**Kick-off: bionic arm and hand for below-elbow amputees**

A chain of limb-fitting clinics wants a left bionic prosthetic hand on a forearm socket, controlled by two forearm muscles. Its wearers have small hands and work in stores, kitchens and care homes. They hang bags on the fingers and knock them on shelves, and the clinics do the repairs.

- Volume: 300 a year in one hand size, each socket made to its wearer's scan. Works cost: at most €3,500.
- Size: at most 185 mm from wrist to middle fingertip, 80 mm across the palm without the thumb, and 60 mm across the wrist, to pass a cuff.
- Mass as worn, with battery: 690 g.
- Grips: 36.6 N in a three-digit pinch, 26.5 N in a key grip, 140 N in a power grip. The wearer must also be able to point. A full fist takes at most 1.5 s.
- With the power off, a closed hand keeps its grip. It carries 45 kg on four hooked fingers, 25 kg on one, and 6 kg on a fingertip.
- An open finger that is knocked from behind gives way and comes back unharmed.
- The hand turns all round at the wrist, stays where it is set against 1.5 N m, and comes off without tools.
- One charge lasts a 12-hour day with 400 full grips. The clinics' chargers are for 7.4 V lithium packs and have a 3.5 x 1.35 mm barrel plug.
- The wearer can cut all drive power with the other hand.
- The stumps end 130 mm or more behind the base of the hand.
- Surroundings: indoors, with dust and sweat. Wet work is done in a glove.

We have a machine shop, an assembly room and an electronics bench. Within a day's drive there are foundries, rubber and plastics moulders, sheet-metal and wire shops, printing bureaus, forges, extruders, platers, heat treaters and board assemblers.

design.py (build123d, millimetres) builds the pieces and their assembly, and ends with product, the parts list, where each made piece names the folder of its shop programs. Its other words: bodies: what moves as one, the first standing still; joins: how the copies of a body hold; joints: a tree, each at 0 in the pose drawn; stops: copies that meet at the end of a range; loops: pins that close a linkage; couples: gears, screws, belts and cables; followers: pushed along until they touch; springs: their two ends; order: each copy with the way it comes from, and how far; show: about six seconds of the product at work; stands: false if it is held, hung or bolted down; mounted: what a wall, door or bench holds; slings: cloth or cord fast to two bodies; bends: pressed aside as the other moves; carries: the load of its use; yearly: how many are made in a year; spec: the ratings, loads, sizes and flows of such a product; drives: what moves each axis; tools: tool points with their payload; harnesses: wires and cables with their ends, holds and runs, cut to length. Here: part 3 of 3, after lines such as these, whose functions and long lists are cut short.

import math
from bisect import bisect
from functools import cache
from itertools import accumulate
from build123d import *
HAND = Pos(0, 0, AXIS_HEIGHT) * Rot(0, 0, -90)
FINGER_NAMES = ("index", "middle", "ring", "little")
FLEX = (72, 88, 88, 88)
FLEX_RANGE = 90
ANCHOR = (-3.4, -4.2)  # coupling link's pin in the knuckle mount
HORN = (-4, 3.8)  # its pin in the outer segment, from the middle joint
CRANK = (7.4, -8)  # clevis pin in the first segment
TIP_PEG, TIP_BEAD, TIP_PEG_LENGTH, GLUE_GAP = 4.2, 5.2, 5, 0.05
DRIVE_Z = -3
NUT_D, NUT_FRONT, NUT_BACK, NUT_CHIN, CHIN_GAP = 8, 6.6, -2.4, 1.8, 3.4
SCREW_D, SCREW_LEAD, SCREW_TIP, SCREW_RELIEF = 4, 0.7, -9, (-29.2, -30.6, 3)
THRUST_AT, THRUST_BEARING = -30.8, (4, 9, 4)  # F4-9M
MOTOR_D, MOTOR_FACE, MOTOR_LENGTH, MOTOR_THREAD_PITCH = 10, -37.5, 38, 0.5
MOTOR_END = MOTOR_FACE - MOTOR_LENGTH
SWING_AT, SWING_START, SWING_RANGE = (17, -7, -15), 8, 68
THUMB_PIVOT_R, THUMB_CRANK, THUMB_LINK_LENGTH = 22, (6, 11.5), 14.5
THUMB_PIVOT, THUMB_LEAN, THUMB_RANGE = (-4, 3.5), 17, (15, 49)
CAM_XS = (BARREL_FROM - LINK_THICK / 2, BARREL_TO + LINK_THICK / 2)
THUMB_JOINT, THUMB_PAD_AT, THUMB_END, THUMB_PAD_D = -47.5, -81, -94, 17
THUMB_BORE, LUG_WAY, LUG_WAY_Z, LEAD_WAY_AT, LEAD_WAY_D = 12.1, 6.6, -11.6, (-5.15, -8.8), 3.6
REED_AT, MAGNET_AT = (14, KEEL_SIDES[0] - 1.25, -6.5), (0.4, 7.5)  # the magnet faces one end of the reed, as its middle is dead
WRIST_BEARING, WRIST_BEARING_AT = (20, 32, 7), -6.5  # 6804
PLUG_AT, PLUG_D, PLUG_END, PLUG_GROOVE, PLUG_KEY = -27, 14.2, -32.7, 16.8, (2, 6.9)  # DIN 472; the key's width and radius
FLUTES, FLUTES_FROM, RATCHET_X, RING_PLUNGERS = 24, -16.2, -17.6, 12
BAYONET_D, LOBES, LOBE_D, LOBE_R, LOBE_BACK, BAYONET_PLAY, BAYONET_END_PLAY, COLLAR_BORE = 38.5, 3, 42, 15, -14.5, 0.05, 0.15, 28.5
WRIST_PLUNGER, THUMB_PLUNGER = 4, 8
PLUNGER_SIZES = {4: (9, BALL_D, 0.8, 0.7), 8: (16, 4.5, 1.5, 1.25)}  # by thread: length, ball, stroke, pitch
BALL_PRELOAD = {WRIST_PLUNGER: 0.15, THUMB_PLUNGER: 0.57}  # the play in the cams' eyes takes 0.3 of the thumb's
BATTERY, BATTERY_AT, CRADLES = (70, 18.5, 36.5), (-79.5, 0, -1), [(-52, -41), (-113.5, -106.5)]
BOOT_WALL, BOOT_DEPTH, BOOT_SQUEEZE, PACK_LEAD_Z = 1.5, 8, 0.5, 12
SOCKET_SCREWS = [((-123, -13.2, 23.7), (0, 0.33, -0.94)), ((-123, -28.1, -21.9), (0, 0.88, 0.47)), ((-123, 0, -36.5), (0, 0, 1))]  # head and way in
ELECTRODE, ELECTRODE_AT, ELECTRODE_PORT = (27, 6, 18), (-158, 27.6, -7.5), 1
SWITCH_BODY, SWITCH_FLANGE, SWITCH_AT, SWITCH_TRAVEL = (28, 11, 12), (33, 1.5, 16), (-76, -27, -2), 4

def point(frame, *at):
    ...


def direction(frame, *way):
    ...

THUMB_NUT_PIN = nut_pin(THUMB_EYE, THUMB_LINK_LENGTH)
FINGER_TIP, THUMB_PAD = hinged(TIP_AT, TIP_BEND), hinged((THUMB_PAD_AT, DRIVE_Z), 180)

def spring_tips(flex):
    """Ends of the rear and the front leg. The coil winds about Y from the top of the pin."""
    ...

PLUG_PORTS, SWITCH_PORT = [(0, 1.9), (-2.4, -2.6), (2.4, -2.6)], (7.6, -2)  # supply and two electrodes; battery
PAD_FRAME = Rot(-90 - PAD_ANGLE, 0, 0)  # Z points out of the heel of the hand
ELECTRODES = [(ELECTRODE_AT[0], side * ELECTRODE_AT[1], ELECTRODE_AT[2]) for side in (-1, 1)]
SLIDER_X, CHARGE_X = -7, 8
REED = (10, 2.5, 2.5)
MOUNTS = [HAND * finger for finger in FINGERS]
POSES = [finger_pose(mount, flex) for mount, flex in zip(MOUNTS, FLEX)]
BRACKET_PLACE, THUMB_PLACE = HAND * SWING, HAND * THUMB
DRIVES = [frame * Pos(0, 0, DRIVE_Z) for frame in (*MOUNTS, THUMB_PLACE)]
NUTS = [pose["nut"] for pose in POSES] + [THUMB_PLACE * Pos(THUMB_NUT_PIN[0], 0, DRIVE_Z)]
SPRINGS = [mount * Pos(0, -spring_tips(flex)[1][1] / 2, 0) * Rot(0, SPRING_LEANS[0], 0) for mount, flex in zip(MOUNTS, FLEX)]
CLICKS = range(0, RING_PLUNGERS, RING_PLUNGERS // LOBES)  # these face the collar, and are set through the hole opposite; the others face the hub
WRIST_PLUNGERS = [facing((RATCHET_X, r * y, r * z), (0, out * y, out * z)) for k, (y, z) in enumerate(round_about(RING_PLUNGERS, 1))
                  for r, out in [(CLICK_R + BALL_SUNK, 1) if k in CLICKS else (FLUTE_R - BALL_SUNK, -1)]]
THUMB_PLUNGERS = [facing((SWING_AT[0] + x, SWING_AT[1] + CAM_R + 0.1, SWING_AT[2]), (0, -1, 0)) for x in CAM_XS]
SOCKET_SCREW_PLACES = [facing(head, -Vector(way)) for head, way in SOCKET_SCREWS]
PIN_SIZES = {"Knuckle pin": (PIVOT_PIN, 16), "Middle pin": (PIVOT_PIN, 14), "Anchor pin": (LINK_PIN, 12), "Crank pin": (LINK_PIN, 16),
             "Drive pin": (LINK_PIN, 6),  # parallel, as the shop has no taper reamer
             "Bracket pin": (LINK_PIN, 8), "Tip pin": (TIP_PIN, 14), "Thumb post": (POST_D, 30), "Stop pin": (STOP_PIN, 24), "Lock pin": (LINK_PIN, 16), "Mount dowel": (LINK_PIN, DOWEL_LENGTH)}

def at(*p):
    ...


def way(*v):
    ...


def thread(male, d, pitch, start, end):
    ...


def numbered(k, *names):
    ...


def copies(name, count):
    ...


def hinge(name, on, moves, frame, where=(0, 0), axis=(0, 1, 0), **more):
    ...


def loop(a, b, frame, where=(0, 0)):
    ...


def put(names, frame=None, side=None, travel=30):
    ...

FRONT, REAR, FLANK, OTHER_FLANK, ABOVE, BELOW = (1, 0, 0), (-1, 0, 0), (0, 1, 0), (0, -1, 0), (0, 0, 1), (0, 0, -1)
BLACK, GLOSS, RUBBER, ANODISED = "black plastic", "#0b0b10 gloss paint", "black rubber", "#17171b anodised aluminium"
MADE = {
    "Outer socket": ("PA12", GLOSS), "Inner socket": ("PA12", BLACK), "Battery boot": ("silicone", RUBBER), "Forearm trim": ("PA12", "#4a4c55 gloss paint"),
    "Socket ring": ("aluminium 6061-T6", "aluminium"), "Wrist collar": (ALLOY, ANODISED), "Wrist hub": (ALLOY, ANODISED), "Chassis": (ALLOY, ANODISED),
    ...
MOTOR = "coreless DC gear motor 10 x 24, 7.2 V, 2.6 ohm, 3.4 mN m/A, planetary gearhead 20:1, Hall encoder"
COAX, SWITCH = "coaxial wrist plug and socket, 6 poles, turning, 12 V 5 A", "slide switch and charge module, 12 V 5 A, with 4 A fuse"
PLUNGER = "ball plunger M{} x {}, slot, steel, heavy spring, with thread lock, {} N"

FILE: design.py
BOUGHT = {
    "Gear motor": {"bought": MOTOR, "material": "steel", "finish": "nickel", "grams": 17, "threads": [thread(True, MOTOR_D, MOTOR_THREAD_PITCH, -0.3, -4.5)]},
    "Motor shaft": {"bought": MOTOR, "material": "steel", "finish": "steel", "grams": 0.4},
    "Coaxial plug": {"bought": COAX, "material": "PBT", "finish": "gold", "grams": 5},
    "Coaxial socket": {"bought": COAX, "material": "PBT", "finish": BLACK, "grams": 4},
    "Battery": {"bought": "lithium-ion battery pack 7.4 V 2200 mAh, 18.5 x 36.5 x 70, with protection board and thermistor", "finish": "blue plastic", "grams": 95},
    "Electrode": {"bought": "flat myoelectric electrode 27 x 18 x 6, 5 to 19 V, 90 to 450 Hz", "finish": "grey plastic", "grams": 4.4},
    "Switch module": {"bought": SWITCH, "material": "ABS", "finish": BLACK, "grams": 6}, "Switch slider": {"bought": SWITCH, "material": "ABS", "finish": "grey plastic", "grams": 0.2},
    "Reed switch": {"bought": "moulded reed switch 10 x 2.5 x 2.5, 0.1 A", "finish": BLACK, "grams": 0.2},
    "Plug circlip": {"bought": "bore circlip DIN 472 16 x 1, groove 16.8 x 1.1", "material": "spring steel", "finish": "blackened spring steel", "grams": 0.6, "flexible": True},
    "Circlip": {"bought": "shaft circlip DIN 471 20 x 1.2, groove 19 x 1.3", "material": "spring steel", "finish": "blackened spring steel", "grams": 1.3, "flexible": True},
    **{f"Wrist bearing {ring}": {"bought": "BEARING 6804"} for ring in ("inner", "outer")},
    **{f"Thrust bearing {side} washer": {"bought": "thrust ball bearing F4-9M, 4 x 9 x 4", "material": "bearing steel 100Cr6", "finish": "ground steel", "grams": grams}
       for side, grams in (("shaft", 0.45), ("housing", 0.75))},
    **{name: {"bought": f"hardened dowel pin {d:g} m6 x {length}, stainless steel, ISO 8734", "material": "hardened stainless steel", "finish": "stainless steel", "grams": round(0.006 * d * d * length, 2)}
       for name, (d, length) in PIN_SIZES.items()},
    "Horn pin": {"bought": "hinge pin 2 x 10, one end knurled 2.1 x 3, stainless steel", "material": "stainless steel", "finish": "stainless steel", "grams": 0.25},
    **{f"{name} screw": {"bought": size, "finish": "blackened steel"} for name, size in (
        ("Wrist", "ISO10642 M3x8"), ("Socket", "ISO10642 M3x10"), ("Thumb mount", "ISO4762 M3x12"), ("Knuckle", "ISO4762 M3x10"), ("Board", "ISO4762 M2x6"), ("Fairing", "ISO4762 M2x6"),
        ("Palm", "ISO4762 M2x8"), ("Cover", "ISO4762 M2x12"))},
    "Magnet": {"bought": "MAGNET 3x2"}, "Socket insert": {"bought": "INSERT M3x6"},
    "Lead grommet": {"bought": "PVC cable sleeve 3 x 3.5 x 30", "material": "PVC", "finish": RUBBER, "grams": 0.15},
}
for name, d, force, grams, ball_grams in (("Plunger", WRIST_PLUNGER, "12 to 22", 0.67, 0.06), ("Thumb plunger", THUMB_PLUNGER, "47 to 73", 4.8, 0.37)):
    length, _, _, pitch = PLUNGER_SIZES[d]
    BOUGHT[name] = {"bought": PLUNGER.format(d, length, force), "material": "mild steel", "finish": "blackened steel", "grams": grams,
                    "threads": [{"male": True, "d": d, "pitch": pitch, "from": [0, 0, -length], "to": [0, 0, 0]}]}
    BOUGHT[f"{name} ball"] = {"bought": BOUGHT[name]["bought"], "material": "hardened steel", "finish": "hardened steel", "grams": ball_grams}
pieces = {name: {"folder": name.lower().replace(" ", "_"), "material": material, "finish": finish} for name, (material, finish) in MADE.items()} | BOUGHT
pieces["Lead screw"]["threads"] = [thread(True, SCREW_D, SCREW_LEAD, SCREW_TIP, SCREW_RELIEF[0])]
pieces["Drive nut"]["threads"] = [thread(False, SCREW_D, SCREW_LEAD, NUT_FRONT, NUT_BACK)]
pieces["Index spring"]["flexible"] = pieces["Return spring"]["flexible"] = True

DRIVE_CASE = ("Drive housing", "Thrust bearing housing washer", "Bearing spacer", "Gear motor")
bodies = {
    "socket": ["Outer socket-1"],
    "palm": [*numbered(1, "Chassis", "Wrist hub", "Coaxial socket", "Wrist bearing inner", "Circlip", "Control board", "Reed switch", "Knuckle fairing", "Back cover", "Side inset",
                       "Switch membrane", "Palm shell", "Palm pad", "Thumb mount", "Thumb post"), *copies("Thumb plunger", 2), *copies("Mount dowel", 8), *copies("Wrist screw", 4),
             *[copy for name in ("Board", "Fairing", "Palm", "Cover", "Thumb mount") for copy in copies(f"{name} screw", 2)]],
    "collar": ["Wrist collar-1"],
    "thumb bracket": [*numbered(1, "Thumb bracket", "Magnet", "Bracket pin", "Stop pin"), *copies("Detent cam", 2)],
    "thumb": [*numbered(1, "Thumb body", "Thumb tip", "Thumb pad", "Tip pin", "Lock pin", "Thumb gaiter", "Lead grommet"), *numbered(5, "Knuckle pin", *DRIVE_CASE)],
    "thumb link": ["Thumb link-1"],
    "slider": ["Switch slider-1"],
}
# The wrist turns all round and clicks every 15 degrees. Before friction, its nine plungers hold 1.8 N m, the collar's three 1.1 N m and the thumb's two 1.1 N m.
joints = [
    hinge("wrist", "socket", "palm", HAND, (WRIST_BEARING_AT - WRIST_BEARING[2] / 2, 0), FRONT, holds_by=["Plunger ball-2", "Wrist hub-1"]),
    hinge("wrist lock", "socket", "collar", HAND, (RATCHET_X, 0), FRONT, holds_by=["Plunger ball-1", "Wrist collar-1"]),
    hinge("thumb swing", "palm", "thumb bracket", BRACKET_PLACE, (sum(CAM_XS) / 2, 0), FRONT, range=[0, SWING_RANGE], holds_by=["Thumb plunger ball-1", "Detent cam-1"],
          after={f"{name} knuckle": -flex for name, flex in zip(FINGER_NAMES, FLEX)}),  # set by the other hand, with the fingers open
    hinge("thumb", "thumb bracket", "thumb", THUMB_PLACE, THUMB_PIVOT, OTHER_FLANK, range=[THUMB_LEAN - THUMB_RANGE[1], THUMB_LEAN - THUMB_RANGE[0]]),
    hinge("thumb link", "thumb bracket", "thumb link", BRACKET_PLACE, THUMB_CRANK),
    {"name": "power switch", "type": "slide", "on": "socket", "moves": "slider", "at": at(SWITCH_AT[0] + SLIDER_X, *SWITCH_AT[1:]), "axis": way(*FRONT), "range": [0, SWITCH_TRAVEL]},
]
loops = [loop("thumb link", "thumb nut", THUMB_PLACE, THUMB_NUT_PIN)]
joins = [[f"{a}-1", f"{b}-1", how] for a, b, how in (
    ("Socket ring", "Outer socket", "glue"), ("Forearm trim", "Outer socket", "glue"), ("Switch module", "Outer socket", "glue"),
    ("Coaxial socket", "Wrist hub", "glue"), ("Wrist bush", "Socket ring", "press"), ("Wrist bearing inner", "Wrist hub", "press"), ("Reed switch", "Chassis", "glue"),
    ("Side inset", "Back cover", "glue"), ("Switch membrane", "Back cover", "glue"), ("Palm pad", "Palm shell", "glue"),
    ("Thumb gaiter", "Thumb tip", "glue"), ("Thumb gaiter", "Palm shell", "glue"), ("Thumb gaiter", "Back cover", "glue"),
    ("Thumb post", "Thumb mount", "press"), ("Magnet", "Thumb bracket", "glue"), ("Bracket pin", "Thumb bracket", "press"), ("Tip pin", "Thumb body", "press"),
    ("Stop pin", "Thumb bracket", "press"), ("Lock pin", "Thumb body", "press"), ("Thumb pad", "Thumb tip", "glue"), ("Lead grommet", "Thumb body", "glue"))]
joins += [["Knuckle pin-5", "Thumb body-1", "press"], *[[electrode, "Inner socket-1", "glue"] for electrode in copies("Electrode", 2)],
          *[[dowel, "Chassis-1", "press"] for dowel in copies("Mount dowel", 8)],
          *[[insert, "Inner socket-1", "press"] for insert in copies("Socket insert", len(SOCKET_SCREWS))]]  # the knurled inserts are melted in
couples, springs, followers, drives, order = [], [], [], [], []

DETENTS = [*[(f"Plunger ball-{k + 1}", place, WRIST_PLUNGER, "socket", "Wrist collar-1" if k in CLICKS else "Wrist hub-1") for k, place in enumerate(WRIST_PLUNGERS)],
           *[(f"Thumb plunger ball-{k}", place, THUMB_PLUNGER, "palm", f"Detent cam-{k}") for k, place in enumerate(THUMB_PLUNGERS, 1)]]
for k, (ball, place, d, on, rides) in enumerate(DETENTS, 1):
    bodies[f"detent {k}"] = [ball]
    joints.append({"name": f"detent {k}", "type": "slide", "on": on, "moves": f"detent {k}", "at": point(place, 0, 0, 0), "axis": direction(place, *BELOW),
                   "range": [-BALL_PRELOAD[d], PLUNGER_SIZES[d][2] - BALL_PRELOAD[d]]})
    followers.append({"joint": f"detent {k}", "between": [ball, rides], "toward": -1})

# 3.4 mN m/A x 20 on a 0.7 mm lead, at 80% in the gearhead, 35% in the greased bronze nut and 87% in its guide, pull 149 N an ampere:
# The torques hold for the straight finger's lever of 8.4 mm (10.9 half shut, 6.8 in the fist) and the thumb's of 11.5 mm.
# At a lead angle of 3.6 degrees the screw locks itself down to a friction of 0.055, so there is no brake.
for k, (name, drive) in enumerate(zip((*FINGER_NAMES, "thumb"), DRIVES), 1):
    carrier, joint, rated, peak, speed = ("thumb", "thumb", 2.7, 3.05, 58) if name == "thumb" else ("palm", f"{name} knuckle", 1.99, 2.24, 68)
    bodies[f"{name} screw"] = numbered(k, "Lead screw", "Thrust bearing shaft washer", "Motor shaft")
    bodies[f"{name} nut"] = numbered(k, "Drive nut", "Drive pin")
    joints += [hinge(f"{name} screw", carrier, f"{name} screw", drive, (THRUST_AT - 2, 0), FRONT),
               {"name": f"{name} nut", "type": "slide", "on": carrier, "moves": f"{name} nut", "at": point(NUTS[k - 1], 0, 0, 0), "axis": direction(drive, *FRONT)}]
    couples.append({"follows": f"{name} screw", "drive": f"{name} nut", "ratio": -360 / SCREW_LEAD, "between": numbered(k, "Lead screw", "Drive nut")})
    joins += [[*numbered(k, "Drive pin", "Drive nut"), "press"],
              [*numbered(k, "Gear motor", "Drive housing"), "glue"]]  # thread lock, as the motor's own torque would unscrew it
    drives.append({"joint": joint, "by": numbered(k, "Gear motor", "Motor shaft"), "rated": rated, "peak": peak, "speed": speed})
    order.append({"group": f"{name} drive", "steps": [
        put(f"Lead screw-{k}"), put(numbered(k, "Thrust bearing shaft washer", "Thrust bearing housing washer"), drive, FRONT), put(f"Drive housing-{k}", drive, FRONT, 40),
        put(f"Drive nut-{k}", drive, FRONT), put(f"Bearing spacer-{k}", drive, REAR), put(numbered(k, "Gear motor", "Motor shaft"), drive, REAR)]})

THUMB_ASIDE = {"after": {"thumb": -30}}  # the index finger shuts fully only past an open thumb
SPRING_COPIES = ["Index spring-1", *copies("Return spring", 3)]

for k, (name, mount, pose, flex) in enumerate(zip(FINGER_NAMES, MOUNTS, POSES, FLEX), 1):
    bodies["palm"] += numbered(k, "Knuckle mount", "Knuckle screw", "Anchor pin", *DRIVE_CASE)
    bodies[f"{name} first"] = numbered(k, "First segment", "Knuckle pin", "Crank pin", "Middle pin")
    bodies[f"{name} outer"] = numbered(k, "Outer segment", "Horn pin", "Finger pad")
    bodies[f"{name} link"], bodies[f"{name} clevis"] = [f"Coupling link-{k}"], [f"Clevis link-{k}"]
    joints += [hinge(f"{name} knuckle", "palm", f"{name} first", mount, range=[-flex, FLEX_RANGE - flex], **(THUMB_ASIDE if name == "index" else {})),
               hinge(f"{name} middle joint", f"{name} first", f"{name} outer", pose["outer"]),
               hinge(f"{name} link", "palm", f"{name} link", mount, ANCHOR), hinge(f"{name} clevis", f"{name} first", f"{name} clevis", pose["first"], CRANK)]
    loops += [loop(f"{name} link", f"{name} outer", pose["outer"], HORN), loop(f"{name} clevis", f"{name} nut", pose["clevis"])]
    joins += [[*numbered(k, a, b), "press"] for a, b in (("Knuckle pin", "First segment"), ("Crank pin", "First segment"), ("Middle pin", "First segment"),
                                                        ("Anchor pin", "Knuckle mount"), ("Horn pin", "Outer segment"))]
    joins.append([*numbered(k, "Finger pad", "Outer segment"), "glue"])
    rear, front = (point(SPRINGS[k - 1], *tip) for tip in spring_tips(flex))
    bodies["palm"] += [f"Spring bush-{k}", SPRING_COPIES[k - 1]]
    springs.append({"copy": SPRING_COPIES[k - 1], "from": ["palm", rear], "to": [f"{name} first", front]})
    order.append({"group": f"{name} spring", "steps": [put(f"Spring bush-{k}"), put(SPRING_COPIES[k - 1], mount, FLANK, 12)]})
    order.append({"group": f"{name} finger", "steps": [
        put(f"Knuckle mount-{k}"), put(f"Coupling link-{k}", mount, BELOW), put(f"Anchor pin-{k}", mount, FLANK),
        put(f"@{name} spring", mount, FRONT),
        {"put": [f"First segment-{k}"], "path": [direction(pose["first"], 4, 0, 0), direction(pose["first"], 0, 0, 25)]}, put(f"Knuckle pin-{k}", mount, FLANK),
        put(f"Outer segment-{k}", pose["first"], FRONT), put(f"Middle pin-{k}", mount, FLANK), put(f"Horn pin-{k}", mount, FLANK),
        put(f"Finger pad-{k}", pose["outer"] * FINGER_TIP, FRONT), put(f"Clevis link-{k}", pose["clevis"], REAR), put(f"Crank pin-{k}", mount, FLANK),
        put(f"@{name} drive", mount, REAR), put(f"Drive pin-{k}", mount, FLANK)]})

# Every screw in metal goes in with thread lock.
order += [
    {"group": "thumb", "steps": [
        put("@thumb drive"), put("Thumb link-1", THUMB_PLACE, BELOW), put("Drive pin-5", THUMB_PLACE, FLANK), put("Thumb body-1", THUMB_PLACE, FRONT, 60), put("Lock pin-1", THUMB_PLACE, ABOVE),
        put("Thumb tip-1", THUMB_PLACE, REAR, 50), put("Tip pin-1", THUMB_PLACE, FLANK), put("Thumb pad-1", THUMB_PLACE, REAR), put("Lead grommet-1", THUMB_PLACE, FRONT),
        put("Thumb bracket-1", THUMB_PLACE, FRONT), put("Knuckle pin-5", THUMB_PLACE, FLANK), put("Bracket pin-1", THUMB_PLACE, FLANK), put("Magnet-1", BRACKET_PLACE, FLANK)]},
    {"group": "hub", "steps": [put("Wrist hub-1"), put("Coaxial socket-1", HAND, FRONT)]},
    {"group": "hand", "steps": [
        put("Chassis-1"), put("Reed switch-1", HAND, OTHER_FLANK), put("Thumb mount-1", HAND, BELOW), put(copies("Thumb mount screw", 2), HAND, BELOW),
        *[put([f"Mount dowel-{2 * k + 1}", f"Mount dowel-{2 * k + 2}"], mount, FRONT) for k, mount in enumerate(MOUNTS)],
        *[put(numbered(k, "Thumb plunger", "Thumb plunger ball"), HAND, FLANK) for k in (1, 2)], put(copies("Detent cam", 2), HAND, (0, -1, -0.4)),
        put("Knuckle fairing-1", HAND, FRONT, 60), put(copies("Fairing screw", 2), HAND, BELOW),
        put("Palm shell-1", HAND, BELOW), put(copies("Palm screw", 2), HAND, BELOW), put("Palm pad-1", HAND * PAD_FRAME, ABOVE),
        put("@thumb", HAND, (0, -1, -0.4), 40), put("Thumb post-1", HAND, REAR, 40), put("Stop pin-1", HAND, REAR, 40), put("Thumb gaiter-1", THUMB_PLACE, REAR, 120),
        *[step for k, (name, mount) in enumerate(zip(FINGER_NAMES, MOUNTS), 1) for step in (put(f"@{name} finger", mount, FRONT, 90), put(f"Knuckle screw-{k}", mount, FRONT))],
        put("@hub", HAND, REAR), put(copies("Wrist screw", 4), HAND, REAR), put("Wrist collar-1", HAND, REAR),
        put(["Wrist bearing inner-1", "Wrist bearing outer-1"], HAND, REAR), put("Circlip-1", HAND, REAR),
        put("Control board-1", HAND, ABOVE), put(copies("Board screw", 2), HAND, ABOVE),
        put("Back cover-1", HAND, ABOVE, 40), put(copies("Cover screw", 2), HAND, ABOVE), put("Side inset-1", HAND, FLANK), put("Switch membrane-1", HAND, ABOVE)]},
    {"group": "ring", "steps": [
        put("Socket ring-1"), put("Wrist bush-1", HAND, FRONT), *[put(numbered(k + 1, "Plunger", "Plunger ball"), WRIST_PLUNGERS[k], ABOVE) for k in CLICKS],
        *[put(numbered(k + 1, "Plunger", "Plunger ball"), place, BELOW) for k, place in enumerate(WRIST_PLUNGERS) if k not in CLICKS]]},
    {"group": "liner", "steps": [put("Inner socket-1"), put("Electrode-1", HAND, OTHER_FLANK), put("Electrode-2", HAND, FLANK),
                                 *[put(f"Socket insert-{k}", place, ABOVE) for k, place in enumerate(SOCKET_SCREW_PLACES, 1)]]},
    {"group": "pack", "steps": [put("Battery-1"), put("Battery boot-1", HAND, REAR), put("Battery boot-2", HAND, FRONT)]},
    put("Outer socket-1"), put("Forearm trim-1", HAND, (0, 1, -0.4)), put(["Switch module-1", "Switch slider-1"], HAND, OTHER_FLANK),
    put("@ring", HAND, FRONT), put("Coaxial plug-1", HAND, FRONT), put("Plug circlip-1", HAND, FRONT), put("@pack", HAND, REAR, 170), put("@liner", HAND, REAR, 100),
    *[put(f"Socket screw-{k}", place, ABOVE) for k, place in enumerate(SOCKET_SCREW_PLACES, 1)],
    put("@hand", HAND, FRONT, 40) | {"turn": {"at": at(0, 0, 0), "axis": way(*FRONT), "angle": 180 / LOBES}},
]

# Supply: 7.4 V from the pack's protection board, through the fused slide switch and the wrist's turning plug to J1 and a 4 A fuse; two contacts and wires a pole.
#   The board tightens one or two digits at a time (3.6 A), limits each to 1.8 A and cuts it 50 ms after it stalls; it sums each winding's heat and eases the grip of a hot one.
#   Its regulator gives 3.3 V, 70 mA, to controller, radio and encoders. The electrodes are fed from J8 through 220 ohm, so a short in their leads draws under 40 mA.
# Motors and their encoders: index J2 and middle J3 on bridge U2, ring J4 and little J5 on U3, thumb J6 on U4; each lead has two contacts and wires a motor pole.
#   At power-up the board finds "open" by running each nut to its stop at 0.3 A.
# Sensors: the two electrodes reach the controller's A/D inputs through the wrist and J8; the reed switch on J7 tells where the thumb is set.
# The slide switch cuts all drives. Units come with their leads, which go in with them; "after" names the step at which these are plugged
MOTOR_AMPS, SIGNAL, MARKED = 1.8, "AWG30 PTFE", "a numbered sleeve on each lead"


def lead(copy, frame, where, out, row, by="lead", **more):
    return {"on": copy, "by": by, "at": point(frame, *where), "out": direction(frame, *out), "row": direction(frame, *row), **more}


def on_board(ref):
    return {"board": "Control board-1", "ref": ref, "keyed": MARKED}


def motor_wires(k, size):
    power = 2 * [(f"M{k}A", "red", MOTOR_AMPS / 2)] + 2 * [(f"M{k}B", "black", MOTOR_AMPS / 2)]
    cores = [*power, ("+3V3", "orange", 0.01), ("GND", "brown", 0.01), (f"E{k}A", "yellow", 0.001), (f"E{k}B", "green", 0.001)]
    return [[net, f"board.{pin}", f"motor.{pin}", f"{size} {colour}", amps] for pin, (net, colour, amps) in enumerate(cores, 1)]


def supply_wires(a, b, size):
    return [[net, f"{a}.{pin}", f"{b}.{pin}", f"{size} {colour}", MOTOR_AMPS] for pin, (net, colour) in enumerate(2 * [("VIN", "red")] + 2 * [("GND", "black")], 1)]


def wrist_port(k, by):
    return lead("Coaxial plug-1", HAND, (PLUG_END, *PLUG_PORTS[k]), REAR, FLANK, by, keyed=MARKED)


FINGER_LEADS = (33, 24, 25, 37)
harnesses = [
    *[{"name": f"{name.title()} lead", "after": "Board screw-2", "ends": {"board": on_board(f"J{k + 1}"), "motor": lead(f"Gear motor-{k}", drive, (MOTOR_END, 0, -1), REAR, FLANK, pitch=0.7)},
       "runs": [["motor", length, point(drive, MOTOR_END - 3.4, 0, 3.5), point(drive, MOTOR_END, 0, 8.5), "board"]], "wires": motor_wires(k, SIGNAL)}
      for k, (name, drive, length) in enumerate(zip(FINGER_NAMES, DRIVES, FINGER_LEADS), 1)],
    {"name": "Thumb lead", "after": "Board screw-2",
     "ends": {"board": on_board("J6") | {"fitted_in_place": True}, "motor": lead("Gear motor-5", DRIVES[4], (MOTOR_END, 0.6, 0.6), REAR, (0, 0.707, -0.707), pitch=0.75)},
     "holds": {"tie": {"tie": "Gear motor-1", "at": point(DRIVES[0], -58, -6.2, 0), "along": direction(DRIVES[0], *FRONT)}},
     "runs": [["motor", 115, *[point(THUMB_PLACE, x, *LEAD_WAY_AT) for x in (-70, -45, -14)], at(19, -21, -9), at(14, -23.5, -4), at(20, -25.5, 3), "tie", 31, at(44, -31, 7), at(50.5, -30.5, 11), "board"]],
     "wires": motor_wires(5, "AWG32 silicone")},
    {"name": "Reed lead", "after": "Board screw-2", "ends": {"board": on_board("J7"), "reed": lead("Reed switch-1", HAND * Pos(*REED_AT), (REED[0] / 2, 0, 0), FRONT, ABOVE, pitch=0.8)},
     "runs": [["reed", 46, at(27, -16, -3), at(33, -26, -1), at(38, -30.8, 4), at(42, -30.5, 10.5), "board"]],
     "wires": [["REED", "board.1", "reed.1", "AWG32 PTFE white", 0.001], ["GND", "board.2", "reed.2", "AWG32 PTFE black", 0.001]]},
    {"name": "Wrist lead", "after": "Board screw-2", "ends": {"board": on_board("J1"), "wrist": lead("Coaxial socket-1", HAND, (-0.1, 0, 0), FRONT, FLANK, pitch=1.5)},
     "runs": [["wrist", 29, "board"]], "wires": supply_wires("board", "wrist", "AWG26 PTFE")},
    {"name": "Signal lead", "after": "Board screw-2", "ends": {"board": on_board("J8"), "wrist": lead("Coaxial socket-1", HAND, (-0.1, 0, 4), FRONT, FLANK, pitch=1)},
     "runs": [["wrist", 51, at(8, 0, 15), at(17, 0, 20), at(28, 0, 20.5), "board"]],
     "wires": [[net, f"board.{pin}", f"wrist.{pin}", f"{SIGNAL} {colour}", 0.04] for pin, (net, colour) in enumerate((("VEL", "red"), ("GND", "black"), ("EMG1", "white"), ("EMG2", "grey")), 1)]},
    {"name": "Battery lead", "after": "Switch module-1",
     "ends": {"pack": lead("Battery-1", HAND * Pos(*BATTERY_AT), (-BATTERY[0] / 2, 0, PACK_LEAD_Z), REAR, ABOVE, pitch=1.5),
              "switch": lead("Switch module-1", HAND * Pos(*SWITCH_AT), (-SWITCH_BODY[0] / 2, *SWITCH_PORT), REAR, ABOVE, "Nano-Fit 2")},
     "runs": [["pack", 105, at(-120, -2, 6), at(-118, -11, 2), at(-110, -16, 9), at(-90, -14, 16), at(-84, -17, 11), at(-92, -21, 7), at(-103, -22, 2), "switch"]],  # the pack comes out before it is unplugged
     "wires": [["PACK", "pack.1", "switch.1", "AWG24 silicone red", 2 * MOTOR_AMPS], ["GND", "pack.2", "switch.2", "AWG24 silicone black", 2 * MOTOR_AMPS]]},
    {"name": "Switch lead", "after": "Switch module-1",
     "ends": {"switch": lead("Switch module-1", HAND * Pos(*SWITCH_AT), (SWITCH_BODY[0] / 2, SWITCH_PORT[0], 3.8), FRONT, FLANK, pitch=1.5), "wrist": wrist_port(0, "JST PH 4")},
     "runs": [["switch", 72, at(-54, -17, 10), at(-53, -9, 19), at(-42, -9, 18), at(-38, -2, 13), "wrist"]],
     "wires": supply_wires("switch", "wrist", "AWG26 silicone")},
    *[{"name": f"Electrode lead {k}", "after": "Switch module-1",
       "ends": {"skin": lead(f"Electrode-{k}", HAND * Pos(*ELECTRODES[k - 1]), (ELECTRODE[0] / 2, side * ELECTRODE_PORT, 0), FRONT, ABOVE, "JST SH 3", keyed=MARKED), "wrist": wrist_port(k, "JST SH 3")},
       "holds": {"relief": {"by": "tape", "on": "Outer socket-1", "at": at(-39, side * 21.8, -3), "along": way(0.4, 0, -0.9)}},
       "runs": [{"via": ["skin", 160, at(-124, side * 26, -7), at(-110, side * 21, -14), at(-98, side * 13, -23), at(-87, side * 12.5, -6), at(-78, side * 12.5, 8), at(-70, side * 12.5, -6),
                         at(-62, side * 14, -14), at(-54, side * 21, -3), at(-45, side * 22, 1), "relief", 58,
                         at(-38, side * 15, -16), at(-38, side * 4, -19), at(-38, side * 12, -10), at(-39, side * 10, -2.5), "wrist"], "cover": "twisted"}],
       "wires": [[net, f"skin.{pin}", f"wrist.{pin}", f"{SIGNAL} {colour}", 0.001] for pin, (net, colour) in enumerate((("VEL", "red"), (f"EMG{k}", "white"), ("GND", "black")), 1)]}
      for k, side in ((1, -1), (2, 1))],
]


def grip(*angles, thumb=None):
    """Joint values for these knuckle angles, counted from the flat hand."""
    return {f"{name} knuckle": angle - flex for name, angle, flex in zip(FINGER_NAMES, angles, FLEX)} | ({} if thumb is None else {"thumb": thumb})


product = {
    "name": "Myoelectric left hand on a below-elbow socket",
    "yearly": 300,
    "pieces": pieces, "bodies": bodies, "joins": joins, "joints": joints, "loops": loops, "couples": couples, "followers": followers, "springs": springs,
    "stops": [*[{"joint": "thumb swing", "at": end, "between": ["Stop pin-1", "Thumb mount-1"]} for end in (0, SWING_RANGE)],
              *[{"joint": f"{name} knuckle", "at": -flex, "between": numbered(k, "First segment", "Knuckle mount")} for k, (name, flex) in enumerate(zip(FINGER_NAMES, FLEX), 1)]],
    "slings": [["Thumb gaiter-1", "thumb", "palm"]],
    "bends": [["Thumb gaiter-1", copy] for copy in ("Thumb bracket-1", *copies("Detent cam", 2))],
    "drives": drives,
    "tools": [{"on": f"Finger pad-{k}", "at": point(POSES[k - 1]["outer"] * FINGER_TIP, TIP_PEG_LENGTH, 0, 0), "payload_kg": 1.8} for k in range(1, 5)]  # half the tripod grip's 36.6 N
    + [{"on": "Thumb pad-1", "at": point(THUMB_PLACE, (THUMB_PAD_AT + THUMB_END) / 2, 0, DRIVE_Z), "payload_kg": 2.7}],  # the key grip's 26.5 N
    "carries": [{"on": copies("First segment", 4), "newtons": 441, "way": way(*FRONT)}],  # 45 kg in the hook grip
    "harnesses": harnesses,
    "order": order,
    "show": [{"move": grip(0, 0, 0, 0, thumb=-30), "seconds": 1},  # flat palm
             {"move": {"wrist": 90, "thumb swing": SWING_RANGE}, "seconds": 1},
             {"move": grip(48, 49, 85, 85, thumb=0), "seconds": 1},  # tripod
             {"move": grip(0, 0, 0, 0, thumb=-30), "seconds": 1},
             {"move": {"wrist": 0, "thumb swing": 0}, "seconds": 0.8},
             {"move": grip(0, 88, 88, 88, thumb=-10), "seconds": 0.9},  # point
             {"move": grip(*FLEX, thumb=0), "seconds": 0.8}],  # key grip
    "stands": False, "mounted": ["Inner socket-1"],
    "spec": {"grams": 690, "volts": 7.4,
             "loads": [{"on": "First segment-2", "newtons": 245, "way": way(*FRONT), "at": point(POSES[1]["first"], 18, 0, -7)},  # 25 kg on one hooked finger
                       {"on": "Outer segment-1", "newtons": 59, "way": direction(POSES[0]["outer"] * FINGER_TIP, *ABOVE), "at": point(POSES[0]["outer"] * FINGER_TIP, -1, 0, -4)}]},  # 6 kg on a fingertip
}
